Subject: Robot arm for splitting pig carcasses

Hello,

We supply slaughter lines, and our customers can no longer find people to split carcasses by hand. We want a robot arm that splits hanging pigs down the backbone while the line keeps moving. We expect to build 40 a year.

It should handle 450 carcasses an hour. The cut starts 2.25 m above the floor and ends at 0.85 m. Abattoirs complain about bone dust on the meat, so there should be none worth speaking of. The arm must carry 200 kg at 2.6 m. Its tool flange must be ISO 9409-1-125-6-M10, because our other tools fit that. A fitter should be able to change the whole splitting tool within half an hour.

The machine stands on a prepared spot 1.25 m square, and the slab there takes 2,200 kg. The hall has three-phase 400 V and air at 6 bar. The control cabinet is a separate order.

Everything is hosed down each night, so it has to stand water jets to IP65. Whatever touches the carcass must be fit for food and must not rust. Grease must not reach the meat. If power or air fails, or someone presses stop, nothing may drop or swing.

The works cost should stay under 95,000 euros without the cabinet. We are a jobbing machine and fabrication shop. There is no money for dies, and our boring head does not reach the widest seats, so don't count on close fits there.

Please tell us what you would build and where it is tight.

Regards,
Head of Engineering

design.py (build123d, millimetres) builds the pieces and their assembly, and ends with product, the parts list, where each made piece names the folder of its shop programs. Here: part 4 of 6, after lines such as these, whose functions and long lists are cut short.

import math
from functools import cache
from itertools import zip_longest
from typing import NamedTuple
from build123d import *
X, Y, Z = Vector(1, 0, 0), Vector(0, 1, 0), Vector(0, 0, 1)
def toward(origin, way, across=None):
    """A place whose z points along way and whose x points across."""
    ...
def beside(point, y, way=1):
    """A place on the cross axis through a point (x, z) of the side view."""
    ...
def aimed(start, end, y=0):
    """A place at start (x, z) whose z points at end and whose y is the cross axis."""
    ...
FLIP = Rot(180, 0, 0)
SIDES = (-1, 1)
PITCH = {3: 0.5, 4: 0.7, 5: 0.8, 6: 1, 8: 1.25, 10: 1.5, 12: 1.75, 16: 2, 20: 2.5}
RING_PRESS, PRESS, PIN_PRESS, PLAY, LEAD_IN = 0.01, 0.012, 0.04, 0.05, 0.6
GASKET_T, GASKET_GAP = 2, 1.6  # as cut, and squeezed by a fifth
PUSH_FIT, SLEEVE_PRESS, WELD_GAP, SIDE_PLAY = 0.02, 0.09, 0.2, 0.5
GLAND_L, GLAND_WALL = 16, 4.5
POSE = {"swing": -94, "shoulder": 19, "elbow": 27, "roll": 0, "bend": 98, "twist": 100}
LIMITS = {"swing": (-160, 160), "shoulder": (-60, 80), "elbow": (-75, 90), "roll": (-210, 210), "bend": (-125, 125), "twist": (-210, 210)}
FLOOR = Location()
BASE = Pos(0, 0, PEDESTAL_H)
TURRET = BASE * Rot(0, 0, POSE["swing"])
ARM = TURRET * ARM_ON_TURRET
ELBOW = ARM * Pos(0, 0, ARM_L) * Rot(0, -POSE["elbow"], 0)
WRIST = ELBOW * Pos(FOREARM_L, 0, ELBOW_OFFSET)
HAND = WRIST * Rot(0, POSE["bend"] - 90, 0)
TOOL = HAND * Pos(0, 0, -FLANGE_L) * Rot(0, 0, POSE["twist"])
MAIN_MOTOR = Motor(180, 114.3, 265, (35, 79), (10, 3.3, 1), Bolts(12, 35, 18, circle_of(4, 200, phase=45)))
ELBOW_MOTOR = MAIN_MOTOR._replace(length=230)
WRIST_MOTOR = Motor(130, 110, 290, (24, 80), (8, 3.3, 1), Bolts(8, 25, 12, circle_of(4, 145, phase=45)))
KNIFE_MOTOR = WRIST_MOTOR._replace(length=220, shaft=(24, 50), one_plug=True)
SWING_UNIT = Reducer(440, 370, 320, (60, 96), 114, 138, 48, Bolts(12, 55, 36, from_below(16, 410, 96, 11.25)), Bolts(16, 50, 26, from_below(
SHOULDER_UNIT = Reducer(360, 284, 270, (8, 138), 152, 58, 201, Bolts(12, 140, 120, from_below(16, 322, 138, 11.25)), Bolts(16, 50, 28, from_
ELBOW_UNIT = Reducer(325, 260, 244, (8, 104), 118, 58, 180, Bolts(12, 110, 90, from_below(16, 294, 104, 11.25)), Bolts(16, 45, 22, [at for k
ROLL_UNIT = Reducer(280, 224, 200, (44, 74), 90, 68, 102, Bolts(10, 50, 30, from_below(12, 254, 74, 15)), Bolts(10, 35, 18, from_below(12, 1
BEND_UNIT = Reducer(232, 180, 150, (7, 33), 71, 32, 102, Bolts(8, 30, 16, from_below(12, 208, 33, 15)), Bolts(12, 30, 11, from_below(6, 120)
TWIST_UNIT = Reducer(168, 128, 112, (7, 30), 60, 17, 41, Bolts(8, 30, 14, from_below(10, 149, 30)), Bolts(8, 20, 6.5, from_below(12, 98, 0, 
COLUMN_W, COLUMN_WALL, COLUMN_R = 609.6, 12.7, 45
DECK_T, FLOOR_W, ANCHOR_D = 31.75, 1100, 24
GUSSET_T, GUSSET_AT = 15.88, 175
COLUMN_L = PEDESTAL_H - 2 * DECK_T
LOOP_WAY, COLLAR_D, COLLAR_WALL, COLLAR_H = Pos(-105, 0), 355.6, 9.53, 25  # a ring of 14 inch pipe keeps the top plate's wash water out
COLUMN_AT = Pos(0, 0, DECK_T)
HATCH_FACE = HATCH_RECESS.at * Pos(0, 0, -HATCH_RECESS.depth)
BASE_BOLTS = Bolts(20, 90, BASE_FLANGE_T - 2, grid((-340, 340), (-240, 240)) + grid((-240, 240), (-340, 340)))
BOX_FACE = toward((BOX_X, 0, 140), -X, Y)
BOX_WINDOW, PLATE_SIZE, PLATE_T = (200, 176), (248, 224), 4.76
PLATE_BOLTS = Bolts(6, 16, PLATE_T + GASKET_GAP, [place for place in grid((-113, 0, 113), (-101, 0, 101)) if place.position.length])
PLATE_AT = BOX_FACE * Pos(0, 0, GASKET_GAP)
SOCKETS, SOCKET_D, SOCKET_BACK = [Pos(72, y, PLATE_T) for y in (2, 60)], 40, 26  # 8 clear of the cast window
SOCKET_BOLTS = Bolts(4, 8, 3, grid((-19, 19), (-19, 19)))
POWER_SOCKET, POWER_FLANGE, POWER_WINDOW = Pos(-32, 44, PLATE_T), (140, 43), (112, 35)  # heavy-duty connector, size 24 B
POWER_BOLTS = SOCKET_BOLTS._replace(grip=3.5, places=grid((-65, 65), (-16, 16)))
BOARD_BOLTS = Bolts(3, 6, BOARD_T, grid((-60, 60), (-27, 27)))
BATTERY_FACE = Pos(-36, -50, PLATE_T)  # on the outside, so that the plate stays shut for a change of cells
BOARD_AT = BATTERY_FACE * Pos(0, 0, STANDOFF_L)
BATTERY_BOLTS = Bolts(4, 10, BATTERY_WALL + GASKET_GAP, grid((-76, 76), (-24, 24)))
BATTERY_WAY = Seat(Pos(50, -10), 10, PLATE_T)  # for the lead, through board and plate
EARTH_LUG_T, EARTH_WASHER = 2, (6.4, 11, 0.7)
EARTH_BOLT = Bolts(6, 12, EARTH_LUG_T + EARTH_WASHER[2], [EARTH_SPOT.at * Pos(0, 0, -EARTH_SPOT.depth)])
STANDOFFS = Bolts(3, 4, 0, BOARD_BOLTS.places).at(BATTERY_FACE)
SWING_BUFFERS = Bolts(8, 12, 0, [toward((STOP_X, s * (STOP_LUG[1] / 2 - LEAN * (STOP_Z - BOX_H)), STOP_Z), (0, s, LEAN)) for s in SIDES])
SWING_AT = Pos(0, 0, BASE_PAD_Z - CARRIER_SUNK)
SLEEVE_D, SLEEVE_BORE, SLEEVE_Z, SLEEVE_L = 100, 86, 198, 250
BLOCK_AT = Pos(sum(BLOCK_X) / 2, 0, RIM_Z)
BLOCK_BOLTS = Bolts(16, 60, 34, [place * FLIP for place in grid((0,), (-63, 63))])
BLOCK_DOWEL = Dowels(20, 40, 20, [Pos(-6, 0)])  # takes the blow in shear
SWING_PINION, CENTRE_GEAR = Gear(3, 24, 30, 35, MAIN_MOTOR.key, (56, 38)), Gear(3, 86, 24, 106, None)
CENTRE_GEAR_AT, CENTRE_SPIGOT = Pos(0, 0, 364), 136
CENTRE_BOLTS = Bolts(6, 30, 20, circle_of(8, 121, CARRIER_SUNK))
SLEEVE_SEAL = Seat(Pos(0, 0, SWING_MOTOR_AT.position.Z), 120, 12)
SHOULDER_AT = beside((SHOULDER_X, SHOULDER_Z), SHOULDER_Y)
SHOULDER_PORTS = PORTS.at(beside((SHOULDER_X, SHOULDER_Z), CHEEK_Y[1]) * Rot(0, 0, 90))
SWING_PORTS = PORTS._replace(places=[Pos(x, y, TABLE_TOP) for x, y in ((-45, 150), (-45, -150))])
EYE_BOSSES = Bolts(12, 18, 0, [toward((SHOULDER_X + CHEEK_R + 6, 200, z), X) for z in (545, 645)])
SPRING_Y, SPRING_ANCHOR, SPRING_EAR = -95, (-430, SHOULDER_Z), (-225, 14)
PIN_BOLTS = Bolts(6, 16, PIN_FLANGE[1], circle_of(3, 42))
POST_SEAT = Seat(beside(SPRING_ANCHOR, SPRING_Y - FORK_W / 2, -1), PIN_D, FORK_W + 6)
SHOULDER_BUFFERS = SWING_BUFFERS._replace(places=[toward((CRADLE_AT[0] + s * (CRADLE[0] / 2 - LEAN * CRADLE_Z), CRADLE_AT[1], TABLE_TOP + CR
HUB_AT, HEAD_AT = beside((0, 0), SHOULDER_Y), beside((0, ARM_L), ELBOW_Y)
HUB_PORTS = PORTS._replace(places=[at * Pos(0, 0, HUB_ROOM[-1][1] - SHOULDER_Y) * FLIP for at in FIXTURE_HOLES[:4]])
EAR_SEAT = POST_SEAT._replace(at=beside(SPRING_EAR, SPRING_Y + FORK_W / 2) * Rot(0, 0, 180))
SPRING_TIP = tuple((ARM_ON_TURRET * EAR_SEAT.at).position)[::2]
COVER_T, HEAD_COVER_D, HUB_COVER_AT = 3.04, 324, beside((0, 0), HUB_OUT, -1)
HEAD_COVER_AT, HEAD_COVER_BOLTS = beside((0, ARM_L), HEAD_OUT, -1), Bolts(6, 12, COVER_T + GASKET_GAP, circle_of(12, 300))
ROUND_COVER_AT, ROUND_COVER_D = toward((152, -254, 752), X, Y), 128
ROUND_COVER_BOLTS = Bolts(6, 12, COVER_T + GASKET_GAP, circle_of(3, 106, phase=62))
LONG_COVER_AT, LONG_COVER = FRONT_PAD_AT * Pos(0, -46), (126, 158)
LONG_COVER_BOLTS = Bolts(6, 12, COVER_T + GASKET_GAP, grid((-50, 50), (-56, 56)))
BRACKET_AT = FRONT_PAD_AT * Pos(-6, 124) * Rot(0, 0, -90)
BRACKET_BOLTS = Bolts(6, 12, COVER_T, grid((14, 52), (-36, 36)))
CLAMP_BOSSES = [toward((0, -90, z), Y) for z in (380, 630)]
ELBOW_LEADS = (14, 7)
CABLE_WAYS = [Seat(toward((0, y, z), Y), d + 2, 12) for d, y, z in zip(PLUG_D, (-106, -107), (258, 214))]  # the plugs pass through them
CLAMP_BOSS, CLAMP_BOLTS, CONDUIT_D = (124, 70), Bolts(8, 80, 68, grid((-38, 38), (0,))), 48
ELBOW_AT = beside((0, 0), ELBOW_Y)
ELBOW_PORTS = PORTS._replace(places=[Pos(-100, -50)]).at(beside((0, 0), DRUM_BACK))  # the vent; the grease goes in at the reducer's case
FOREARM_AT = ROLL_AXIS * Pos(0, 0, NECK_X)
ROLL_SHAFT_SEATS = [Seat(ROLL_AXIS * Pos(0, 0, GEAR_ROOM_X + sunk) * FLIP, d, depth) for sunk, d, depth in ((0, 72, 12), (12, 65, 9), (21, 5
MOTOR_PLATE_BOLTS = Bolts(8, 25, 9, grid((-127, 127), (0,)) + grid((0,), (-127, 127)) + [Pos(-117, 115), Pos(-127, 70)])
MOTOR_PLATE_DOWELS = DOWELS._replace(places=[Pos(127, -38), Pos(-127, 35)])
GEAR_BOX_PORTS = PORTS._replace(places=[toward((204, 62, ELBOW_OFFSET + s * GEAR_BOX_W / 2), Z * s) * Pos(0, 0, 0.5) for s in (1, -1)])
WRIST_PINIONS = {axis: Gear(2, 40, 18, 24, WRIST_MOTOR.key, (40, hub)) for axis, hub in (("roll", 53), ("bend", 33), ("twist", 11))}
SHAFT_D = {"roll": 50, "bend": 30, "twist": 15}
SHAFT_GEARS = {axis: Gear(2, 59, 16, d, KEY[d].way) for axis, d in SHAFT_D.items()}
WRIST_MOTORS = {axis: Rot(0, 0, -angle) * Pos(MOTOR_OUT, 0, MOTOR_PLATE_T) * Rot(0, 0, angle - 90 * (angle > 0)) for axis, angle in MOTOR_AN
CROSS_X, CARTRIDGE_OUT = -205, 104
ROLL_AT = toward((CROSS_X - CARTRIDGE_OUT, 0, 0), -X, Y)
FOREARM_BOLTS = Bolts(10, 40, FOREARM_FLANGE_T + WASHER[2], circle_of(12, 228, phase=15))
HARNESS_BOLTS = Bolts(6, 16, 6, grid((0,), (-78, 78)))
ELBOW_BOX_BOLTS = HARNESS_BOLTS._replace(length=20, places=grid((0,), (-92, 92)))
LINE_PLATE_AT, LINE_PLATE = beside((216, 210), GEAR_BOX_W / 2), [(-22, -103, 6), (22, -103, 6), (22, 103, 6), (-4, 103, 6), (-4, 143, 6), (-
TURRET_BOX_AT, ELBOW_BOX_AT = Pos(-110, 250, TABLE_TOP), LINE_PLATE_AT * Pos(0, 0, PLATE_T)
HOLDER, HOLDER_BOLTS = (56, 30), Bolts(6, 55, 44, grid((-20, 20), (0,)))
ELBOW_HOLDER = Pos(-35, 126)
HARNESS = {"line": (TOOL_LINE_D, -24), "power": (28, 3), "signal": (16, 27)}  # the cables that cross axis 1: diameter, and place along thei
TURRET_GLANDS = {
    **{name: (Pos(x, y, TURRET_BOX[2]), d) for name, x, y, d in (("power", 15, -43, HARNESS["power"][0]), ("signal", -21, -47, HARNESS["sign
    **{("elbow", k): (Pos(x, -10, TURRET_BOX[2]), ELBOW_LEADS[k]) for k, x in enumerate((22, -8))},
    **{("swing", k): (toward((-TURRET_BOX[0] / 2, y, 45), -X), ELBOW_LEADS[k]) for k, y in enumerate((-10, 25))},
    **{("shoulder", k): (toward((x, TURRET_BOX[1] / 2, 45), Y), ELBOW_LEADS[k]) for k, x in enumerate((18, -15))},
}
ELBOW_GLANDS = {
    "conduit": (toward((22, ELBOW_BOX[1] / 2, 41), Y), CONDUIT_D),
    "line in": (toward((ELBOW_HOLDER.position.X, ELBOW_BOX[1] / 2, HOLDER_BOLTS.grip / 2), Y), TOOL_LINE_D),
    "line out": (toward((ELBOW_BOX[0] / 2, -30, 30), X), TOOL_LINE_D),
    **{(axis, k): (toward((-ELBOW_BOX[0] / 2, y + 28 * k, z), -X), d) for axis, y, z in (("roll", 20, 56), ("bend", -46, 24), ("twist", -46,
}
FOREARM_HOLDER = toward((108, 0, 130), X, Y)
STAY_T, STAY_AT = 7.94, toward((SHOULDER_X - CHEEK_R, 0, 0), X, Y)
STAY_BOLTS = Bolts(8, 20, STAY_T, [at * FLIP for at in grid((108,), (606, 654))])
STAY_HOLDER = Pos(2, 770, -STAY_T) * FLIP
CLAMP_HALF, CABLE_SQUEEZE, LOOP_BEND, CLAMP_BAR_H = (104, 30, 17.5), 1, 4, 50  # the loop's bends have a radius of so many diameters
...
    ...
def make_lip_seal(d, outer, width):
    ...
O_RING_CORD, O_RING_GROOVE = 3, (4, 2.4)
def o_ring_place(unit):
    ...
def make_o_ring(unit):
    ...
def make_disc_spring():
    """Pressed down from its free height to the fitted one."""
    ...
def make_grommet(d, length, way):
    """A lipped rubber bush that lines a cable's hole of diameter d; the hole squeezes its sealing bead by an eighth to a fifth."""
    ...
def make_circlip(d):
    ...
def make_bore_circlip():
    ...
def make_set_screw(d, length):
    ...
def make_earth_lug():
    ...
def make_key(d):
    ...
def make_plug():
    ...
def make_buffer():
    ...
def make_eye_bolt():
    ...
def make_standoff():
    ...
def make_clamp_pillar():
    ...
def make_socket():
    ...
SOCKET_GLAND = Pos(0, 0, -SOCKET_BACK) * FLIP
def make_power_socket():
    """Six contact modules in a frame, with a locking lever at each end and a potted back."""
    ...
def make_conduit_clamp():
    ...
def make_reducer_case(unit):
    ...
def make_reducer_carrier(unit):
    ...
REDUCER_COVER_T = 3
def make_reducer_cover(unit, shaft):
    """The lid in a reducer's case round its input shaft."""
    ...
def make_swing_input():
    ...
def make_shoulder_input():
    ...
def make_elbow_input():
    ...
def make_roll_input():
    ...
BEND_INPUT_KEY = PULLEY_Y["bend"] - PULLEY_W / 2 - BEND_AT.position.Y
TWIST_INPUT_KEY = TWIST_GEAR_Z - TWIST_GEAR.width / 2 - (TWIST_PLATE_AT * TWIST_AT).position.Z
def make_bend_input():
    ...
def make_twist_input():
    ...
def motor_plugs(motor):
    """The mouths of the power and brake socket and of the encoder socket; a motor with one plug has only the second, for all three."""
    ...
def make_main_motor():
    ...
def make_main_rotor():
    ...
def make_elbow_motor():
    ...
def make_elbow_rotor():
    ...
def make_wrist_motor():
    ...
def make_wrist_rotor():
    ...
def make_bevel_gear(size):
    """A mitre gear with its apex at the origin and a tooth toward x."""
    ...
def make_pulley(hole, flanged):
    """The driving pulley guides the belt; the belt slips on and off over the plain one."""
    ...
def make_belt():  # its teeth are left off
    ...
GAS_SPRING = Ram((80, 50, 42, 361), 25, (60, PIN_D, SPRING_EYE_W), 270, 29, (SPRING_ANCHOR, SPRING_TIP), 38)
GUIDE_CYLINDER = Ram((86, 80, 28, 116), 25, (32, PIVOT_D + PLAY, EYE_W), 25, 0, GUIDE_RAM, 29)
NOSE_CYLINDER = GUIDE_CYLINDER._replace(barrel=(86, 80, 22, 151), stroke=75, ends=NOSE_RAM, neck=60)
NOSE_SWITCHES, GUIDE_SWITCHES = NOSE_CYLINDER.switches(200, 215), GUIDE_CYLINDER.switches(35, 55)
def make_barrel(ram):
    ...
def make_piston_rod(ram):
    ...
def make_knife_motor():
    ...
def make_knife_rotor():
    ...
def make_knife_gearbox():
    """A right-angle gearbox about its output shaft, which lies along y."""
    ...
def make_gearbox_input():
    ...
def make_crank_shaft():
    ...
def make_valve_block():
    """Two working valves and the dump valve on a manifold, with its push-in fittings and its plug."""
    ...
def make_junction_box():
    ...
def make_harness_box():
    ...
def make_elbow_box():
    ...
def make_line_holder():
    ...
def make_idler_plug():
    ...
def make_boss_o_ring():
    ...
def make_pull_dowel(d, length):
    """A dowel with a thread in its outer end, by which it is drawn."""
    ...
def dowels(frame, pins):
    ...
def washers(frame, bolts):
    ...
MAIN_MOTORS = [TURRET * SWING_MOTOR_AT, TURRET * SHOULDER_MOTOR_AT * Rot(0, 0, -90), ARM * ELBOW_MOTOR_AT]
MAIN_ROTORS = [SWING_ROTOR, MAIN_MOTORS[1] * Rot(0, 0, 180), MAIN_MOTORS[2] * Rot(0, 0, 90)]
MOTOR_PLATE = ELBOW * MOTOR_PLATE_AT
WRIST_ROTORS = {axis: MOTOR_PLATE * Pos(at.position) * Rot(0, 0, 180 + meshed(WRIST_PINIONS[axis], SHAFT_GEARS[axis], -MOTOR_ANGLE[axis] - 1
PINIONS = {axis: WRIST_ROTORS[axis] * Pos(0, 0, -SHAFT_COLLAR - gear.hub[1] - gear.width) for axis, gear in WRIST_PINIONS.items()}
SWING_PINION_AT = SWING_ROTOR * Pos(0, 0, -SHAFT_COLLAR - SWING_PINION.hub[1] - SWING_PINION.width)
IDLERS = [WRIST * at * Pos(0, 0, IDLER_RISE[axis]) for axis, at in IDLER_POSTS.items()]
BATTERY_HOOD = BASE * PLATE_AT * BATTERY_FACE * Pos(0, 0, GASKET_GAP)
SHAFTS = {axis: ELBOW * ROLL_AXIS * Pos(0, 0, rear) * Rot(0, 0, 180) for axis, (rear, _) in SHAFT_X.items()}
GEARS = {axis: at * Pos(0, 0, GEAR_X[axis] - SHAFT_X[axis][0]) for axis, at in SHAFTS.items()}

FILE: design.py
ROOT_APEX, CROSS_APEX = WRIST * toward((CROSS_X, 0, 0), -X, -Y), WRIST * toward((CROSS_X, 0, 0), -Y, Z)
CROSS_SHAFTS = {axis: CROSS_APEX * Pos(0, 0, start) for axis, start in CROSS_FROM.items()}
AXIS_APEX, DROP_APEX = HAND * toward((0, DROP_Y, 0), -Y, -Z), HAND * toward((0, DROP_Y, 0), -Z, X)
AXIS_SHAFT_AT, DROP_SHAFT_AT = (apex * Pos(0, 0, CROSS_FROM["twist"]) for apex in (AXIS_APEX, DROP_APEX))
TWIST_PLATE = HAND * TWIST_PLATE_AT
TWIST_MESH = Rot(0, 0, meshed(TWIST_GEAR, DROP_PINION, -90))
SMALL_BEARINGS = [MOTOR_PLATE, *(WRIST * WRIST_COVER_AT * seat.at * FLIP for seat in COVER_SEATS), HAND * AXIS_SEATS[0].at * FLIP, TWIST_PLATE * DROP_FOOT.at * FLIP]
CARTRIDGE_BEARINGS = [WRIST * at * Pos(0, 0, z) for at in CARTRIDGES for z in (-B6006[2], -CARTRIDGE_L)]
ECCENTRICS = [TOOL * toward((CRANK_AXIS[0] + s * ECCENTRIC_E, s * ECCENTRIC_Y, CRANK_AXIS[1]), Y * s, X * s) for s in SIDES]
RODS = [TOOL * aimed((CRANK_AXIS[0] + s * ECCENTRIC_E, CRANK_AXIS[1]), ROD_PIN, s * ROD_Y) * toward((0, 0, 0), Y * s, -X * s) for s in SIDES]
WIDE_BEARING, ROD_BEARINGS = ELBOW * ROLL_SHAFT_SEATS[0].at * FLIP, [at * Pos(0, 0, ROD_SHOULDER[1]) for at in RODS]
KNIFE_ROTOR = TOOL * CRANK_AT * KNIFE_MOTOR_AT
KEYED_SHAFTS = [*((axis, at, SHAFT_KEYS[axis]) for axis, at in SHAFTS.items()), *((axis, at, CROSS_KEYS[axis]) for axis, at in CROSS_SHAFTS.items())]
KEYED_SHAFTS += [("twist", AXIS_SHAFT_AT, AXIS_KEYS), ("twist", DROP_SHAFT_AT, DROP_KEYS), ("bend", WRIST * BEND_AT, [BEND_INPUT_KEY])]
KEYS = {
    name: [place for axis, at, heights in KEYED_SHAFTS if axis == train for place in key_places(SHAFT_D[axis], heights, at)]
    for name, train in (("Roll key", "roll"), ("Bend key", "bend"), ("Key", "twist"))
}
KEYS["Input key"] = key_places(TWIST_GEAR.bore, [TWIST_INPUT_KEY], TWIST_PLATE * TWIST_AT * TWIST_MESH)
GREASE_PORTS = [
    SWING_PORTS.at(TURRET), SHOULDER_PORTS.at(TURRET), ELBOW_PORTS.at(ELBOW), ELBOW_UNIT.ports.at(ELBOW * ELBOW_AT), HUB_PORTS.at(ARM), SHOULDER_UNIT.ports.at(TURRET * SHOULDER_AT),
    GEAR_BOX_PORTS.at(ELBOW), ROLL_UNIT.ports.at(WRIST * ROLL_AT), WRIST_PORTS.at(WRIST), BEND_UNIT.ports.at(HAND * BEND_AT), HAND_PORTS.at(HAND), TWIST_DRAIN.at(TWIST_PLATE),
    TWIST_UNIT.ports.at(TWIST_PLATE * TWIST_AT),
]
PLUGS = [at for ports in GREASE_PORTS for at in ports.places]
LINE_HOLDERS = [ELBOW * FOREARM_AT * FOREARM_HOLDER, TOOL * TOOL_HOLDER, TURRET * STAY_AT * STAY_HOLDER, ELBOW * ELBOW_BOX_AT * ELBOW_HOLDER]
HARNESS_CLAMPS = [STAY_AT * FOOT_CLAMP, TURRET * STAY_AT * STAY_CLAMP]
CLAMP_PILLARS = PILLARS.at(*HARNESS_CLAMPS).places
HATCH = COLUMN_AT * HATCH_FACE
GUSSETS = [Rot(0, 0, 90 * k) * beside((COLUMN_W / 2, z), s * GUSSET_AT - way * GUSSET_T / 2, way) for z, way in ((DECK_T, -1), (DECK_T + COLUMN_L, 1)) for k in range(4) for s in SIDES]
SPRING_PINS = [TURRET * POST_SEAT.at, ARM * EAR_SEAT.at]
ARM_MOUTHS = [ARM * HEAD_COVER_AT, ARM * HUB_COVER_AT]

SPRING_AT, GUIDE_RAM_AT, NOSE_RAM_AT = TURRET * aimed(SPRING_ANCHOR, SPRING_TIP, SPRING_Y), TOOL * aimed(*GUIDE_RAM), TOOL * aimed(*NOSE_RAM)
LUGS = [TOOL * toward((FRAME_X[0], y, GUIDE_RAM[0][1]), Y, -Z) for y in (-LUG_Y - SIDE_T, LUG_Y)]
SHORT_LUGS = [TOOL * beside((GUIDE_RAM[1][0], GUIDE_TOP_Z), y, -1) for y in (-LUG_Y, LUG_Y + SIDE_T)]
SWITCHES = [*(NOSE_RAM_AT * at for at in NOSE_SWITCHES), *(GUIDE_RAM_AT * at for at in GUIDE_SWITCHES)]


def pair(point, y, way=1):
    """Two places on a cross axis of the tool, facing outward (or inward) at y to each side."""
    return [TOOL * beside(point, s * y, s * way) for s in SIDES]


def set_screw_place(gear):
    """The screw's top, with its tip on the motor's shaft."""
    screw = set_screw(gear)
    return screw.places[0] * Pos(0, 0, screw.length - (gear.hub[0] - gear.bore + PUSH_FIT) / 2)


def cheeks(y, thick):
    """The places of two like plates of the tool, with their inner faces at y to each side."""
    return [TOOL * beside((0, 0), face, -1) for face in (-y, y + thick)]


LARGE_CAPS = [*pair(KNIFE_PIVOT, FRAME_Y), *pair(NOSE_PIVOT, NOSE_Y + WALL_T), *pair(GUIDE_PIVOT, LINK_Y + LINK_T), *pair(GUIDE_BAR, LINK_Y + LINK_T)]
SMALL_CAPS = [
    *pair(ROD_PIN, ROD_Y + ROD_T + BUSH_LIP + END_PLAY),
    *pair(ROCKER_PIVOT, NOSE_Y + WALL_T),
    *(at for point, _ in ROLLERS.values() for at in pair(point, ROLLER_AXLE_L / 2)),
    *pair(DRUM_AXIS, LINK_Y - END_PLAY, -1),
]
BUSHES = [
    *pair(KNIFE_PIVOT, HUB_Y, -1),
    *pair(KNIFE_PIVOT, HUB_Y + LEVER_HUB_L),
    *pair(ROD_PIN, ROD_Y, -1),
    *pair(ROCKER_PIVOT, BEAM_W / 2),
    *pair(DRUM_AXIS, LINK_Y + LINK_T),
    *pair(GUIDE_PIVOT, WING_Y),
    *pair(ROD_PIN, ROD_Y + ROD_T),
]
PIVOTS = {"beam": [NOSE_RAM[0]], "nose": [ROCKER_STOP], "lug": [*GUIDE_RAM, NOSE_RAM[1]]}
PIVOT_CLIPS = [at for kind, spots in PIVOTS.items() for point in spots for at in pair(point, CLIP_Y[kind])]
END_SHIMS = [
    *(GEARS["twist"] * Pos(0, 0, -k * END_SHIM[2]) for k in (1, 2)),
    *(WRIST * beside((x, 0), PULLEY_Y["twist"] - PULLEY_W, -1) for x in (CROSS_X, 0)),
]
KNIFE_SCREWS = KNIFE_BOLTS._replace(places=[beside(tuple(at.position), s * SEAT_Y, s) for s in SIDES for at in KNIFE_BOLTS.places])


# ======== Words of the product's description


def each(name, count, first=1):
    return [f"{name}-{k}" for k in range(first, first + count)]


def spot(frame, *point):
    return list((frame * Pos(*point or (0, 0, 0))).position)


def heading(frame, way=Z):
    return list(((frame * Pos(way)).position - frame.position).normalized())


def put(copies, frame=FLOOR, way=Z, travel=150):
    return {"put": copies, "from": heading(frame, way), "travel": travel}


def slip(copies, frame, *moves):
    return {"put": copies, "path": [list((frame * Pos(move)).position - frame.position) for move in moves]}


def keys(name, *numbers, out=None):
    """Each key is laid into its way; out: where it comes from inside a housing."""
    ways = [(f"{name}-{k}", KEYS[name][k - 1]) for k in numbers]
    return [{"put": [copy], "path": [[10 * v for v in heading(at)], out]} if out else put([copy], at) for copy, at in ways]


def plugs(*numbers):
    return [put([f"Grease plug-{k}"], PLUGS[k - 1]) for k in numbers]


def clamped(first, frame, travel):
    """A clamp of the harness, from its first copies on: the pillars, a half before the cables and one after them, washers and screws."""
    pillars, halves, *fasteners = (each(name, 2, first) for name in ("Clamp pillar", "Clamp half", "Pillar washer", "Pillar screw with thread lock"))
    return [put(copies, frame, -X, travel) for copies in (pillars, halves[:1], halves[1:], *fasteners)]


def hinge(moves, on, frame, way=Z, name=None, **more):
    return {"name": name or moves, "type": "hinge", "on": on, "moves": moves, "at": spot(frame), "axis": heading(frame, way), **more}


def main_axis(name, moves, on, frame, way):
    return hinge(moves, on, frame, way, name, range=[limit - POSE[name] for limit in LIMITS[name]])


def stroke(moves, on, frame, ram):
    return {**hinge(moves, on, frame), "type": "slide", "range": [-ram.out, ram.stroke - ram.out]}


def pin(first, second, frame):
    return {"between": [first, second], "at": spot(frame), "axis": heading(frame)}


def couple(follows, drive, ratio, follower, driver, **more):
    return {"follows": follows, "drive": drive, "ratio": ratio, "between": [follower, driver], **more}


def tapped(bolts):
    return [{"male": False, "d": bolts.d, "pitch": PITCH[bolts.d], "from": spot(at), "to": spot(at, 0, 0, -bolts.depth)} for at in bolts.places]


def stud(bolts):
    return [{"male": True, "d": bolts.d, "pitch": PITCH[bolts.d], "from": [0, 0, 0], "to": [0, 0, -bolts.length]}]


def made(folder, material, finish):
    return {"folder": folder, "material": material, "finish": finish}


def bought(name, material, finish, grams, **more):
    return {"bought": name, "material": material, "finish": finish, "grams": grams, **more}


def cap_screw(bolts):
    """Class 12.9 with a zinc flake coat."""
    return {"bought": f"ISO4762 M{bolts.d}x{bolts.length}"}


def stainless_screw(bolts):
    return {**cap_screw(bolts), "material": STAINLESS, "finish": SATIN}


def dowel(pins):
    return {"bought": f"ISO2338 {pins.d}x{pins.length}"}


FRAMES = {"base": BASE, "turret": TURRET, "lower arm": ARM, "forearm": ELBOW, "tool": TOOL, "guide cylinder": GUIDE_RAM_AT, "nose cylinder": NOSE_RAM_AT}


def via(body, point, way):
    return [body, spot(FRAMES[body], *point), heading(FRAMES[body], Vector(way))]


def into(body, socket):
    return [body, spot(socket), heading(socket, -Z)]


def cable(d, *through, finish="black rubber"):
    return {"d": d, "finish": finish, "through": list(through)}


def leaving(body, box, gland, way=1):
    """A cable's end in a gland of a box; with way -1 it arrives there."""
    mouth = FRAMES[body] * box * gland[0] * Pos(0, 0, GLAND_L)
    return [body, spot(mouth), heading(mouth, Z * way)]


def turret_box(name, way=1):
    return leaving("turret", TURRET_BOX_AT, TURRET_GLANDS[name], way)


def elbow_box(name, way=1):
    return leaving("forearm", ELBOW_BOX_AT, ELBOW_GLANDS[name], way)


def junction(name, way=1):
    return leaving("tool", JUNCTION_AT, JUNCTION_GLANDS[name], way)


def valves(name, way=1):
    return leaving("tool", VALVES_AT, VALVE_GLANDS[name], way)


def held(body, holder, way):
    """Both mouths of a line holder."""
    return [via(body, (holder * Pos(0, s * way * HOLDER[1] / 2, HOLDER_BOLTS.grip / 2)).position, heading(holder, Y * way)) for s in SIDES]


def across_the_swing(socket, name):
    """From the back of a socket down the column, round to the clamp at its foot, and in one free length up the sleeve to the clamp on the turret."""
    d, place = HARNESS[name]
    back, radius = (PLATE_AT * socket * SOCKET_GLAND * Pos(0, 0, GLAND_L)).position, LOOP_BEND * d
    foot, head = (
        [(clamp * Pos(place, s * CLAMP_HALF[1] / 2, CLAMP_HALF[2])).position for s in (1, -1)]
        for clamp in (BASE.inverse() * STAY_AT * FOOT_CLAMP, STAY_AT * STAY_CLAMP)
    )
    lane = foot[0] - X * 2 * radius
    helix = Z + Z.cross(foot[1]) * math.radians(POSE["swing"]) / (head[0].Z - foot[1].Z)
    loop = [(back, X), ((lane.X - radius, back.Y, back.Z), X), ((lane.X, back.Y, back.Z - radius), -Z), (lane, -Z), (lane + (X - Z) * radius, X)]
    return *(via("base", *point) for point in (*loop, (foot[0], Z), (foot[1], helix))), via("turret", head[0], helix), via("turret", head[1], Z)


def up_the_arm(plug):
    """Through the lower arm's inner wall and up its hollow to the motor of axis 3."""
    way_in = CABLE_WAYS[plug].at.position
    return via("lower arm", (-90, 26 + 18 * plug, 206 - 12 * plug), (1, -0.3, 0.5)), via("lower arm", way_in + Y * 6, -Y), via("lower arm", way_in - Y * 30, -Y), via("lower arm", (0, -200 - 30 * plug, 560), (0, -0.2, 1)), via("lower arm", (0, -300 - 40 * plug, 880), (0, -0.5, 1)), into("lower arm", MAIN_MOTORS[2] * motor_plugs(ELBOW_MOTOR)[plug])


def valve_loop(k):
    """An air hose from the valves, round the loop behind the tool."""
    return valves(k), via("tool", (-255, -188 - 14 * (k % 2), -100 - 11 * k), (-1, 0, -0.3)), via("tool", (-410 + 14 * k, -90, -170 - 9 * k), (0, 1, -0.4))


def through_the_frame(side, k):
    """A hose or lead through its way in the rear wall, up beside the knife motor and over the gearbox into the beam."""
    (y, z), across, over = REAR_WAYS[side < 0], 5 - 10 * k, HOSE_WAY[1]
    rear = [via("tool", (x, y, z + across), X) for x in (FRAME_X[0] - 6, FRAME_X[0] + 12)]
    front = [via("tool", (x, 5 * side, over + across), X) for x in (FRAME_X[1] - 1, BEAM_X)]
    return *rear, via("tool", (-62 - across, 80 * side, -150), Z), via("tool", (-55 - across, 80 * side, -95), Z), via("tool", (-10 - across, side * (30 - across), -52), (1, -0.7 * side, 0)), via("tool", (70, side * (12 - across), -56), X), *front


def along_the_beam(k):
    """An air hose through the frame and the beam to the nose cylinder: its rear port is on top, its front port below."""
    outer, _, start, end = NOSE_CYLINDER.barrel
    frame = via("tool", (-290, 56 - 10 * k, -214 - 10 * k), (1, 0.2, 0)), *through_the_frame(1, k)
    if k:
        return *frame, via("tool", (450, -34, -140), X), via("tool", (600, -32, -130), (1, 0.1, 0.09)), via("nose cylinder", (outer / 2, 0, end - 10), (-1, 0.3, 0.5))
    return *frame, via("tool", (440, 5, -26), X), via("nose cylinder", (-outer / 2, 0, start + 8), X)


def into_switch(body, place):
    """The last of a lead: along the barrel, into the back of its switch."""
    lead = (place * Pos((GUIDE_CYLINDER.barrel[0] + SWITCH[0]) / 2, 0, -SWITCH[2] / 2)).position
    return via(body, (lead.X, lead.Y, 15), Z), via(body, lead, Z)


def switch_lead(k):
    """A lead from the junction box, round the shelf's rear edge and forward under it."""
    y = (JUNCTION_AT * JUNCTION_GLANDS[k][0]).position.Y
    return junction(k), via("tool", (-335, y, -130), -Z), via("tool", (-270, y, -195 + 4 * k), (1, 0, -0.3))


IRON, STEEL, STAINLESS, GEAR_STEEL, SHAFT_STEEL, ALUMINIUM = "ductile iron", "mild steel S235", "stainless steel 304", "case-hardening steel 16MnCr5", "alloy steel 42CrMo4", "aluminium 6061-T6"
CREAM, SLATE, BLACK, HOSE, SATIN, BRIGHT = "#e4e6c8 paint", "#46545c paint", "#1b1b20 paint", "#1d2236 plastic", "stainless steel", "ground steel"
MAIN_SERVO = "AC servo motor 400 V 6.3 kW, 40 N m, 100 N m peak, to 3000 rpm, 24 V brake, absolute encoder, thermal protector, IP65"
ELBOW_SERVO = "AC servo motor 400 V 5 kW, 32 N m, 80 N m peak, to 3000 rpm, 24 V brake, absolute encoder, thermal protector, IP65"
WRIST_SERVO = "AC servo motor 400 V 3 kW, 10 N m, 30 N m peak, 3000 rpm, 24 V brake, absolute encoder, thermal protector, IP65"
KNIFE_SERVO = "AC servo motor 400 V 2.2 kW, 7 N m, 21 N m peak, 3000 rpm, 24 V brake, encoder, thermal protector, one hybrid plug, IP67"
KNIFE_GEARBOX = "right-angle hypoid gearbox 6.67:1, 100 N m, hollow input, two shaft ends on taper roller bearings for 11 kN, dowel holes, IP67"
SWING_REDUCER = "hollow cycloidal reducer 440 mm, 48:1, 4000 N m, with main bearings and seal"
SHOULDER_REDUCER = "cycloidal reducer 360 mm, 201:1, 7000 N m, with seal and main bearings for 11000 N m"
ELBOW_REDUCER = "cycloidal reducer 325 mm, 180:1, 4900 N m, with main bearings and seal"
ROLL_REDUCER = "hollow cycloidal reducer 280 mm, 102:1, 1300 N m, with main bearings, lid, and seals at output and input"
BEND_REDUCER = "cycloidal reducer 232 mm, 102:1, 1300 N m, with main bearings, lid, and seals at output and input"
TWIST_REDUCER = "cycloidal reducer 168 mm, 41:1, 700 N m, with main bearings and seal"
BALANCER = "pulling nitrogen gas spring 80 x 270, bore 50, rod 25, gas jacket, 75 to 144 bar, 11 to 21 kN, with spherical eyes"
SHORT_RAM, LONG_RAM = (f"round air cylinder 80 x {ram.stroke}, stainless, 3010 N at 6 bar, with eyes, end cushions and magnetic piston" for ram in (GUIDE_CYLINDER, NOSE_CYLINDER))

if __name__ == "__main__":
    assembly = Compound(children=[
        FLOOR * make_floor_plate(),  # Floor plate-1
        COLUMN_AT * make_column(),  # Column-1
        Pos(0, 0, DECK_T + COLUMN_L) * make_top_plate(),  # Top plate-1
        *[at * make_gusset() for at in GUSSETS],  # Gusset
        BASE * LOOP_WAY * make_plate_collar(),  # Plate collar-1
        STAY_AT * Pos(FOOT_CLAMP.position) * make_clamp_bar(),  # Clamp bar-1
        *[at * make_clamp_pillar() for at in CLAMP_PILLARS],  # Clamp pillar
        *[at * half * make_clamp_half() for at in HARNESS_CLAMPS for half in (FLOOR, Pos(0, 0, PILLAR_L) * FLIP)],  # Clamp half
        *[at * Pos(0, 0, PILLAR_L) * make_ring(*PILLAR_WASHER) for at in CLAMP_PILLARS],  # Pillar washer
        *screws(FLOOR, PILLAR_BOLTS.at(*CLAMP_PILLARS)),  # Pillar screw with thread lock
        HATCH * Pos(0, 0, GASKET_GAP) * make_head_cover(),  # Hatch cover-1
        *screws(HATCH, HEAD_COVER_BOLTS),  # Hatch screw with thread lock
        BASE * make_base(),  # Base-1
        *[BASE * at * Pos(0, 0, BASE_BOLTS.grip) * make_ring(21, 37, 3) for at in BASE_BOLTS.places],  # Base washer
        *[BASE * at * Pos(0, 0, BASE_BOLTS.grip + 3) * make_hex_bolt() for at in BASE_BOLTS.places],  # Base bolt
        *[BASE * at * Pos(0, 0, -DECK_T) * FLIP * make_nut() for at in BASE_BOLTS.places],  # Base nut
        BASE * BOX_FACE * make_plate_gasket(),  # Plate gasket-1
        BASE * PLATE_AT * make_connector_plate(),  # Connector plate-1
        *screws(BASE * BOX_FACE, PLATE_BOLTS),  # Connector plate screw
        *[BASE * PLATE_AT * at * make_socket() for at in SOCKETS],  # Socket
        *screws(BASE * PLATE_AT, SOCKET_BOLTS.at(*SOCKETS)),  # Socket screw
        BASE * PLATE_AT * POWER_SOCKET * make_power_socket(),  # Power socket-1
        *screws(BASE * PLATE_AT * POWER_SOCKET, POWER_BOLTS),  # Socket screw
        *[BASE * PLATE_AT * at * make_standoff() for at in STANDOFFS.places],  # Standoff
        BASE * PLATE_AT * BOARD_AT * make_battery_board(),  # Battery board-1
        *screws(BASE * PLATE_AT * BOARD_AT, BOARD_BOLTS),  # Board screw
        BASE * PLATE_AT * BATTERY_FACE * make_battery_gasket(),  # Battery gasket-1
        BATTERY_HOOD * make_battery_hood(),  # Battery hood-1
        *screws(BASE * PLATE_AT * BATTERY_FACE, BATTERY_BOLTS),  # Battery hood screw
        BASE * PLATE_AT * BATTERY_FACE * BATTERY_WAY.at * make_grommet(*BATTERY_WAY[1:], 4),  # Battery grommet-1
        BASE * EARTH_BOLT.places[0] * make_ring(*EARTH_WASHER),  # Earth washer-1
        BASE * EARTH_BOLT.places[0] * Pos(0, 0, EARTH_WASHER[2]) * make_earth_lug(),  # Earth lug-1
        *screws(BASE, EARTH_BOLT),  # Earth screw
        *[at * make_buffer() for at in SWING_BUFFERS.at(BASE).places + SHOULDER_BUFFERS.at(TURRET).places],  # Buffer
        BASE * Pos(0, 0, SLEEVE_Z) * make_cable_sleeve(),  # Cable sleeve-1
        TURRET * SWING_AT * make_reducer_case(SWING_UNIT),  # Swing reducer case-1
        BASE * SWING_AT * make_reducer_carrier(SWING_UNIT),  # Swing reducer carrier-1
        TURRET * SWING_AT * make_swing_input(),  # Swing reducer input-1
        TURRET * SWING_AT * o_ring_place(SWING_UNIT) * make_o_ring(SWING_UNIT),  # Swing O-ring-1
        *screws(TURRET * SWING_AT, SWING_UNIT.case_bolts),  # Swing case screw
        *screws(BASE * SWING_AT, SWING_UNIT.carrier_bolts),  # Swing carrier screw
        TURRET * CENTRE_GEAR_AT * make_centre_gear(),  # Centre gear-1
        *screws(TURRET * CENTRE_GEAR_AT, CENTRE_BOLTS),  # Centre gear screw
        TURRET * make_turret(),  # Turret-1
        TURRET * SLEEVE_SEAL.at * Pos(0, 0, -SLEEVE_SEAL.depth) * make_lip_seal(SLEEVE_D, SLEEVE_SEAL.d, SLEEVE_SEAL.depth),  # Sleeve seal-1
        TURRET * BLOCK_AT * make_stop_block(),  # Stop block-1
        *screws(TURRET * BLOCK_AT, BLOCK_BOLTS),  # Stop block screw
        *dowels(TURRET * BLOCK_AT, BLOCK_DOWEL),  # Stop block dowel
        *[TURRET * at * make_eye_bolt() for at in EYE_BOSSES.places],  # Eye bolt
        *[at * make_plug() for at in PLUGS],  # Grease plug
        *[at * make_main_motor() for at in MAIN_MOTORS[:2]],  # Main motor
        *[at * make_main_rotor() for at in MAIN_ROTORS[:2]],  # Main rotor
        MAIN_MOTORS[2] * make_elbow_motor(),  # Elbow motor-1
        MAIN_ROTORS[2] * make_elbow_rotor(),  # Elbow rotor-1
        *screws(FLOOR, MAIN_MOTOR.bolts.at(*MAIN_MOTORS)),  # Main motor screw
        SWING_PINION_AT * make_swing_pinion(),  # Swing pinion-1
        SWING_PINION_AT * set_screw_place(SWING_PINION) * make_set_screw(8, 10),  # Swing set screw-1
        TURRET * TURRET_BOX_AT * make_harness_box(),  # Harness box-1
        TURRET * STAY_AT * Pos(0, 0, -STAY_T) * make_line_stay(),  # Line stay-1
        *screws(TURRET * STAY_AT, STAY_BOLTS),  # Line stay screw
        ELBOW * LINE_PLATE_AT * make_line_plate(),  # Line plate-1
        ELBOW * ELBOW_BOX_AT * make_elbow_box(),  # Elbow box-1
        *screws(TURRET * TURRET_BOX_AT, HARNESS_BOLTS),  # Harness box screw
        *screws(ELBOW * ELBOW_BOX_AT, ELBOW_BOX_BOLTS),  # Elbow box screw
        TURRET * SHOULDER_AT * make_reducer_case(SHOULDER_UNIT),  # Shoulder reducer case-1
        ARM * HUB_AT * make_reducer_carrier(SHOULDER_UNIT),  # Shoulder reducer carrier-1
        TURRET * SHOULDER_AT * make_shoulder_input(),  # Shoulder reducer input-1
        TURRET * SHOULDER_AT * o_ring_place(SHOULDER_UNIT) * make_o_ring(SHOULDER_UNIT),  # Shoulder O-ring-1
        *screws(TURRET * SHOULDER_AT, SHOULDER_UNIT.case_bolts),  # Shoulder case screw
        *screws(ARM * HUB_AT, SHOULDER_UNIT.carrier_bolts),  # Shoulder carrier screw
        ARM * make_lower_arm(),  # Lower arm-1
        *[at * make_spring_pin() for at in SPRING_PINS],  # Spring pin
        *screws(FLOOR, PIN_BOLTS.at(*SPRING_PINS)),  # Spring pin screw
        SPRING_AT * make_barrel(GAS_SPRING),  # Gas spring barrel-1
        SPRING_AT * make_piston_rod(GAS_SPRING),  # Gas spring rod-1
        *[at * make_head_gasket() for at in (*ARM_MOUTHS, HATCH)],  # Head gasket
        *[at * Pos(0, 0, GASKET_GAP) * make_head_cover() for at in ARM_MOUTHS],  # Head cover
        *screws(FLOOR, HEAD_COVER_BOLTS.at(*ARM_MOUTHS)),  # Head cover screw
        ARM * ROUND_COVER_AT * make_round_gasket(),  # Round gasket-1

        ARM * ROUND_COVER_AT * Pos(0, 0, GASKET_GAP) * make_round_cover(),  # Round cover-1
        *screws(ARM * ROUND_COVER_AT, ROUND_COVER_BOLTS),  # Round cover screw
        ARM * LONG_COVER_AT * make_long_gasket(),  # Long gasket-1
        ARM * LONG_COVER_AT * Pos(0, 0, GASKET_GAP) * make_long_cover(),  # Long cover-1
        *screws(ARM * LONG_COVER_AT, LONG_COVER_BOLTS),  # Long cover screw
        ARM * BRACKET_AT * make_arm_bracket(),  # Arm bracket-1
        *screws(ARM * BRACKET_AT, BRACKET_BOLTS),  # Arm bracket screw
        *[ARM * at * make_conduit_clamp() for at in CLAMP_BOSSES],  # Conduit clamp
        *screws(ARM, CLAMP_BOLTS.at(*CLAMP_BOSSES)),  # Conduit clamp screw
        ARM * CABLE_WAYS[0].at * make_grommet(*CABLE_WAYS[0][1:], ELBOW_LEADS[0]),  # Power grommet-1
        ARM * CABLE_WAYS[1].at * make_grommet(*CABLE_WAYS[1][1:], ELBOW_LEADS[1]),  # Encoder grommet-1
        ELBOW * ELBOW_AT * make_reducer_case(ELBOW_UNIT),  # Elbow reducer case-1
        ARM * HEAD_AT * make_reducer_carrier(ELBOW_UNIT),  # Elbow reducer carrier-1
        ARM * HEAD_AT * make_elbow_input(),  # Elbow reducer input-1
        ELBOW * ELBOW_AT * Pos(0, 0, ELBOW_UNIT.length - REDUCER_COVER_T) * make_reducer_cover(ELBOW_UNIT, 36),  # Elbow reducer cover-1
        ELBOW * ELBOW_AT * o_ring_place(ELBOW_UNIT) * make_o_ring(ELBOW_UNIT),  # Elbow O-ring-1
        *screws(ELBOW * ELBOW_AT, ELBOW_UNIT.case_bolts),  # Elbow case screw
        *screws(ARM * HEAD_AT, ELBOW_UNIT.carrier_bolts),  # Elbow carrier screw
        ELBOW * make_elbow_housing(),  # Elbow housing-1
        MOTOR_PLATE * make_motor_plate(),  # Motor plate-1
        *screws(MOTOR_PLATE, MOTOR_PLATE_BOLTS),  # Motor plate screw
        *dowels(MOTOR_PLATE, MOTOR_PLATE_DOWELS),  # Dowel
        *[MOTOR_PLATE * at * make_wrist_motor() for at in WRIST_MOTORS.values()],  # Wrist motor
        *[at * make_wrist_rotor() for at in WRIST_ROTORS.values()],  # Wrist rotor
        *screws(MOTOR_PLATE, WRIST_MOTOR.bolts.at(*WRIST_MOTORS.values())),  # Wrist motor screw
        PINIONS["roll"] * make_roll_pinion(),  # Roll pinion-1
        GEARS["roll"] * make_roll_gear(),  # Roll gear-1
        SHAFTS["roll"] * make_roll_shaft(),  # Roll shaft-1
        PINIONS["bend"] * make_bend_pinion(),  # Bend pinion-1
        GEARS["bend"] * make_bend_gear(),  # Bend gear-1
        SHAFTS["bend"] * Pos(0, 0, JOURNAL_OUT) * make_bend_shaft(),  # Bend shaft-1
        PINIONS["twist"] * make_twist_pinion(),  # Twist pinion-1
        GEARS["twist"] * make_twist_gear(),  # Twist gear-1
        SHAFTS["twist"] * make_twist_shaft(),  # Twist shaft-1
        *[at * make_bend_journal() for at in [SHAFTS["bend"], SHAFTS["bend"] * Pos(0, 0, SHAFT_L["bend"]) * FLIP]],  # Bend journal
        *[PINIONS[axis] * set_screw_place(gear) * make_set_screw(6, 8) for axis, gear in WRIST_PINIONS.items()],  # Wrist set screw
        GEARS["roll"] * Pos(0, 0, SHAFT_GEARS["roll"].width) * make_roll_spacer(),  # Roll spacer-1
        GEARS["bend"] * Pos(0, 0, SHAFT_GEARS["bend"].width) * make_gear_washer(),  # Gear washer-1
        *[at * make_key(SHAFT_D["roll"]) for at in KEYS["Roll key"]],  # Roll key
        *[at * make_key(SHAFT_D["bend"]) for at in KEYS["Bend key"]],  # Bend key
        *[at * make_key(SHAFT_D["twist"]) for at in KEYS["Key"]],  # Key
        *[at * make_key(TWIST_GEAR.bore) for at in KEYS["Input key"]],  # Input key
        SHAFTS["roll"] * make_ring(WIDE_NEEDLE[0] + PLAY, WIDE_NEEDLE[1] + PIN_PRESS, WIDE_NEEDLE[2]),  # Wide needle bearing-1
        WIDE_BEARING * make_outer_ring(*B6910),  # Wide bearing outer ring-1
        WIDE_BEARING * make_inner_ring(*B6910),  # Wide bearing inner ring-1
        ELBOW * ROLL_SHAFT_SEATS[1].at * FLIP * Pos(0, 0, 1) * make_lip_seal(SHAFT_D["roll"], ROLL_SHAFT_SEATS[1].d, 8),  # Roll shaft seal-1
        ELBOW * FOREARM_AT * make_forearm(),  # Forearm-1
        *screws(ELBOW * FOREARM_AT, FOREARM_BOLTS),  # Forearm screw
        *washers(ELBOW * FOREARM_AT, FOREARM_BOLTS),  # Hard washer
        *[at * make_line_holder() for at in LINE_HOLDERS],  # Line holder
        *screws(FLOOR, HOLDER_BOLTS.at(*LINE_HOLDERS)),  # Line holder screw
        WRIST * ROLL_AT * make_reducer_case(ROLL_UNIT),  # Roll reducer case-1
        WRIST * ROLL_AT * make_reducer_carrier(ROLL_UNIT),  # Roll reducer carrier-1
        WRIST * ROLL_AT * Rot(0, 0, 180) * make_roll_input(),  # Roll reducer input-1
        WRIST * ROLL_AT * Pos(0, 0, ROLL_UNIT.length - REDUCER_COVER_T) * make_reducer_cover(ROLL_UNIT, ROLL_UNIT.bore - 2),  # Roll reducer cover-1
        WRIST * ROLL_AT * o_ring_place(ROLL_UNIT) * make_o_ring(ROLL_UNIT),  # Roll O-ring-1
        *screws(WRIST * ROLL_AT, ROLL_UNIT.case_bolts),  # Roll case screw
        *screws(WRIST * ROLL_AT, ROLL_UNIT.carrier_bolts),  # Roll carrier screw
        WRIST * make_wrist_housing(),  # Wrist housing-1
        *[WRIST * at * make_bearing_cartridge() for at in CARTRIDGES],  # Bearing cartridge
        *screws(WRIST, CARTRIDGE_BOLTS.at(*CARTRIDGES)),  # Cartridge screw
        *[at * make_outer_ring(*B6006) for at in CARTRIDGE_BEARINGS],  # Cartridge bearing outer ring
        *[at * make_inner_ring(*B6006) for at in CARTRIDGE_BEARINGS],  # Cartridge bearing inner ring
        *[at * Pos(0, 0, B6006[2]) * make_bearing_spacer() for at in CARTRIDGE_BEARINGS[1::2]],  # Bearing spacer
        *[at * make_ring(NEEDLE[0] + PLAY, NEEDLE[1] + PIN_PRESS, NEEDLE[2]) for at in [SHAFTS["bend"], SHAFTS["bend"] * Pos(0, 0, SHAFT_L["bend"] - NEEDLE[2]), CROSS_SHAFTS["bend"]]],  # Needle bearing
        *[at * make_thrust_washer() for at in [GEARS["twist"] * Pos(0, 0, SHAFT_GEARS["twist"].width), ROOT_APEX * Pos(0, 0, SMALL_BEVEL[-1]), CROSS_APEX * Pos(0, 0, SMALL_BEVEL[-1])]],  # Thrust washer
        *[apex * Pos(0, 0, BIG_BEVEL[-1]) * make_bevel_spacer() for apex in (ROOT_APEX, CROSS_APEX)],  # Bevel spacer
        CROSS_APEX * Pos(0, 0, CARTRIDGE_OUT) * make_pulley_spacer(),  # Pulley spacer-1
        *[WRIST * beside((x, 0), PULLEY_Y["twist"]) * make_pulley_washer() for x in (CROSS_X, 0)],  # Pulley washer
        *[at * make_ring(*END_SHIM) for at in END_SHIMS],  # End shim
        AXIS_APEX * Pos(0, 0, SMALL_BEVEL[-1]) * make_ring(*BEVEL_SHIM),  # Bevel shim-1
        CROSS_SHAFTS["bend"] * make_cross_tube(),  # Cross tube-1
        CROSS_SHAFTS["twist"] * make_cross_shaft(),  # Cross shaft-1
        *[at * make_bevel_gear(BIG_BEVEL) for at in [ROOT_APEX, CROSS_APEX]],  # Big bevel gear
        *[at * make_bevel_gear(SMALL_BEVEL) for at in [ROOT_APEX, CROSS_APEX, AXIS_APEX, DROP_APEX]],  # Small bevel gear
        CROSS_APEX * Pos(0, 0, -PULLEY_Y["bend"]) * make_pulley(SHAFT_D["bend"], True),  # Bend pulley-1
        WRIST * beside((0, 0), PULLEY_Y["bend"], -1) * make_pulley(SHAFT_D["bend"], False),  # Plain bend pulley-1
        CROSS_APEX * Pos(0, 0, -PULLEY_Y["twist"]) * make_pulley(SHAFT_D["twist"], True),  # Twist pulley-1
        AXIS_APEX * Pos(0, 0, DROP_Y - PULLEY_Y["twist"]) * make_pulley(SHAFT_D["twist"], False),  # Plain twist pulley-1
        WRIST * IDLER_POSTS["bend"] * make_bend_idler_post(),  # Bend idler post-1
        *screws(WRIST * IDLER_POSTS["bend"], IDLER_BOLTS["bend"]),  # Bend idler screw
        WRIST * IDLER_POSTS["twist"] * make_twist_idler_post(),  # Twist idler post-1
        *screws(WRIST * IDLER_POSTS["twist"], IDLER_BOLTS["twist"]),  # Twist idler screw
        *[at * make_outer_ring(*B6205) for at in IDLERS],  # Idler bearing outer ring
        *[at * make_inner_ring(*B6205) for at in IDLERS],  # Idler bearing inner ring
        *[WRIST * beside((0, 0), y - (PULLEY_W - BELT_W) / 2, -1) * make_belt() for y in PULLEY_Y.values()],  # Belt
        *[at * make_outer_ring(*B6002) for at in SMALL_BEARINGS],  # Shaft bearing outer ring
        *[at * make_inner_ring(*B6002) for at in SMALL_BEARINGS],  # Shaft bearing inner ring
        WRIST * WRIST_COVER_AT * make_wrist_cover(),  # Wrist cover-1
        *screws(WRIST * WRIST_COVER_AT, WRIST_COVER_BOLTS),  # Wrist cover screw
        *dowels(WRIST * WRIST_COVER_AT, WRIST_COVER_DOWELS),  # Dowel
        WRIST * WRIST_COVER_AT * IDLER_PORT * make_idler_plug(),  # Idler plug-1
        HAND * BEND_AT * make_reducer_case(BEND_UNIT),  # Bend reducer case-1
        WRIST * BEND_AT * make_reducer_carrier(BEND_UNIT),  # Bend reducer carrier-1
        WRIST * BEND_AT * make_bend_input(),  # Bend reducer input-1
        HAND * BEND_AT * Pos(0, 0, BEND_UNIT.length - REDUCER_COVER_T) * make_reducer_cover(BEND_UNIT, SHAFT_D["bend"]),  # Bend reducer cover-1
        HAND * BEND_AT * o_ring_place(BEND_UNIT) * make_o_ring(BEND_UNIT),  # Bend O-ring-1
        *screws(HAND * BEND_AT, BEND_UNIT.case_bolts),  # Bend case screw
        *screws(WRIST * BEND_AT, BEND_UNIT.carrier_bolts),  # Bend carrier screw
        HAND * make_hand_housing(),  # Hand housing-1
        *[frame * seal.at * Pos(0, 0, O_RING_GROOVE[1] / 2 - seal.depth) * make_boss_o_ring() for frame, seal in ((HAND, BOSS_SEAL), (TOOL, FLANGE_SEAL))],  # Boss O-ring
        AXIS_SHAFT_AT * make_axis_shaft(),  # Axis shaft-1
        HAND * AXIS_SEATS[1].at * FLIP * Pos(0, 0, 1) * make_lip_seal(SHAFT_D["twist"], AXIS_SEATS[1].d, 7),  # Axis shaft seal-1
        DROP_SHAFT_AT * make_drop_shaft(),  # Drop shaft-1
        HAND * DROP_SEATS[0].at * FLIP * make_outer_ring(*B6205),  # Drop bearing outer ring-1
        HAND * DROP_SEATS[0].at * FLIP * make_inner_ring(*B6205),  # Drop bearing inner ring-1
        DROP_APEX * Pos(0, 0, -TWIST_GEAR_Z) * make_drop_pinion(),  # Drop pinion-1
        HAND * Pos(0, 0, TWIST_GEAR_Z - TWIST_GEAR.width) * TWIST_MESH * make_flange_gear(),  # Flange gear-1
        DROP_APEX * Pos(0, 0, DROP_PINION.width - TWIST_GEAR_Z) * make_drop_spacer(),  # Drop spacer-1
        HAND * Pos(0, 0, TWIST_GEAR_Z) * make_circlip(TWIST_GEAR.bore),  # Gear circlip-1
        HAND * CASE_COVER_AT * Pos(0, 0, PLATE_T + GASKET_GAP - GASKET_T) * make_case_gasket(),  # Case gasket-1
        HAND * CASE_COVER_AT * make_case_cover(),  # Case cover-1
        *screws(HAND * CASE_COVER_AT, CASE_COVER_BOLTS),  # Case cover screw
        TWIST_PLATE * make_twist_plate(),  # Twist plate-1
        *screws(TWIST_PLATE, TWIST_PLATE_BOLTS),  # Twist plate screw
        *washers(TWIST_PLATE, TWIST_PLATE_BOLTS),  # Hard washer
        *dowels(TWIST_PLATE, TWIST_PLATE_DOWELS),  # Dowel
        TWIST_PLATE * TWIST_AT * make_reducer_case(TWIST_UNIT),  # Twist reducer case-1
        TOOL * TWIST_ON_FLANGE * make_reducer_carrier(TWIST_UNIT),  # Twist reducer carrier-1
        TWIST_PLATE * TWIST_AT * TWIST_MESH * make_twist_input(),  # Twist reducer input-1
        TWIST_PLATE * TWIST_AT * o_ring_place(TWIST_UNIT) * make_o_ring(TWIST_UNIT),  # Twist O-ring-1
        *screws(TWIST_PLATE * TWIST_AT, TWIST_UNIT.case_bolts),  # Twist case screw
        *screws(TOOL * TWIST_ON_FLANGE, TWIST_UNIT.carrier_bolts),  # Twist carrier screw
        TOOL * make_tool_flange(),  # Tool flange-1
        TOOL * make_adapter(),  # Adapter-1
        TOOL * FLANGE_DOWEL * Pos(0, 0, -28) * make_ring(0, FLANGE_DOWEL_D, 40),  # Flange dowel-1
        *screws(TOOL, TOOL_BOLTS),  # Tool screw
        TOOL * Pos(0, 0, -TOOL_BOLTS.grip) * make_mount_plate(),  # Mount plate-1
        TOOL * Pos(0, 0, FRAME_TOP_Z) * make_frame_top(),  # Frame top-1
        *screws(TOOL, FRAME_BOLTS),  # Frame screw
        *dowels(TOOL, FRAME_DOWELS),  # Frame dowel
        TOOL * frame_place(-1) * make_near_side(),  # Near side-1
        TOOL * frame_place(1) * make_far_side(),  # Far side-1
        TOOL * FRONT_WALL_AT * make_front_wall(),  # Front wall-1
        TOOL * REAR_WALL_AT * make_rear_wall(),  # Rear wall-1
        TOOL * Pos(0, 0, WEB_Z) * make_wing_web(),  # Wing web-1
        TOOL * SHELF_AT * make_shelf(),  # Shelf-1
        *screws(TOOL * REAR_WALL_AT, SHELF_BOLTS),  # Shelf screw
        *[at * make_lug() for at in LUGS],  # Lug
        *[at * make_short_lug() for at in SHORT_LUGS],  # Short lug
        *[TOOL * toward((FRAME_X[0], *way), -X) * make_grommet(REAR_WAY_D, 10, REAR_WAY_D - 5) for way in REAR_WAYS],  # Frame grommet
        TOOL * VALVES_AT * make_valve_block(),  # Valve block-1
        *screws(TOOL * VALVES_AT, VALVE_BOLTS),  # Valve block screw
        TOOL * JUNCTION_AT * make_junction_box(),  # Junction box-1
        *screws(TOOL * JUNCTION_AT, JUNCTION_BOLTS),  # Junction box screw
        KNIFE_ROTOR * make_knife_motor(),  # Knife motor-1
        KNIFE_ROTOR * make_knife_rotor(),  # Knife rotor-1
        *screws(KNIFE_ROTOR, KNIFE_MOTOR.bolts),  # Knife motor screw
        TOOL * CRANK_AT * make_knife_gearbox(),  # Knife gearbox-1
        KNIFE_ROTOR * make_gearbox_input(),  # Knife gearbox input-1
        TOOL * CRANK_AT * make_crank_shaft(),  # Knife gearbox shaft-1
        *screws(TOOL * FRONT_WALL_AT, GEARBOX_BOLTS),  # Gearbox screw
        *[TOOL * FRONT_WALL_AT * at * Pos(0, 0, GEARBOX_DOWELS.proud) * FLIP * make_pull_dowel(*GEARBOX_DOWELS[:2]) for at in GEARBOX_DOWELS.places],  # Gearbox dowel
        *[at * make_eccentric() for at in ECCENTRICS],  # Eccentric
        *[at * make_outer_ring(*B6208, 0) for at in ROD_BEARINGS],  # Rod bearing outer ring
        *[at * make_inner_ring(*B6208) for at in ROD_BEARINGS],  # Rod bearing inner ring
        *[at * ROD_GROOVE[0] * make_bore_circlip() for at in RODS],  # Rod circlip
        *[at * make_connecting_rod() for at in RODS],  # Connecting rod
        *[TOOL * CRANK_AT * at * Pos(0, 0, END_PLAY) * make_ring(*ECCENTRIC_WASHER) for at in ECCENTRIC_BOLTS.places],  # Eccentric washer
        *screws(TOOL * CRANK_AT, ECCENTRIC_BOLTS),  # Eccentric screw
        *[at * make_knife_lever() for at in cheeks(LEVER_Y, LEVER_T)],  # Knife lever
        *[at * make_lever_hub() for at in pair(KNIFE_PIVOT, HUB_Y)],  # Lever hub
        *[at * make_rod_pin() for at in pair(ROD_PIN, LEVER_Y)],  # Rod pin
        TOOL * beside(KNIFE_PIVOT, 0) * make_knife_axle(),  # Knife axle-1
        TOOL * beside(KNIFE_PIVOT, -FRAME_IN) * make_disc_spring(),  # Disc spring-1
        TOOL * beside(KNIFE_PIVOT, -THRUST_Y, -1) * make_ring(*SUPPORT_RING),  # Support ring-1
        TOOL * beside(KNIFE_PIVOT, -HUB_SHIM[2] / 2) * make_ring(*HUB_SHIM),  # Hub shim-1
        TOOL * beside((0, 0), 0, -1) * make_near_knife(),  # Near knife-1
        TOOL * beside((0, 0), 0) * make_far_knife(),  # Far knife-1
        *[TOOL * beside(tuple(at.position), s * (SIDE_PLAY + KNIFE_PIN[1]), -s) * make_pull_dowel(*KNIFE_PIN) for s in SIDES for at in KNIFE_PINS],  # Knife pin
        *[TOOL * at * Pos(0, 0, SEAT_T) * make_ring(8.4, 16, 1.6) for at in KNIFE_SCREWS.places],  # Knife washer
        *screws(TOOL, KNIFE_SCREWS),  # Knife screw
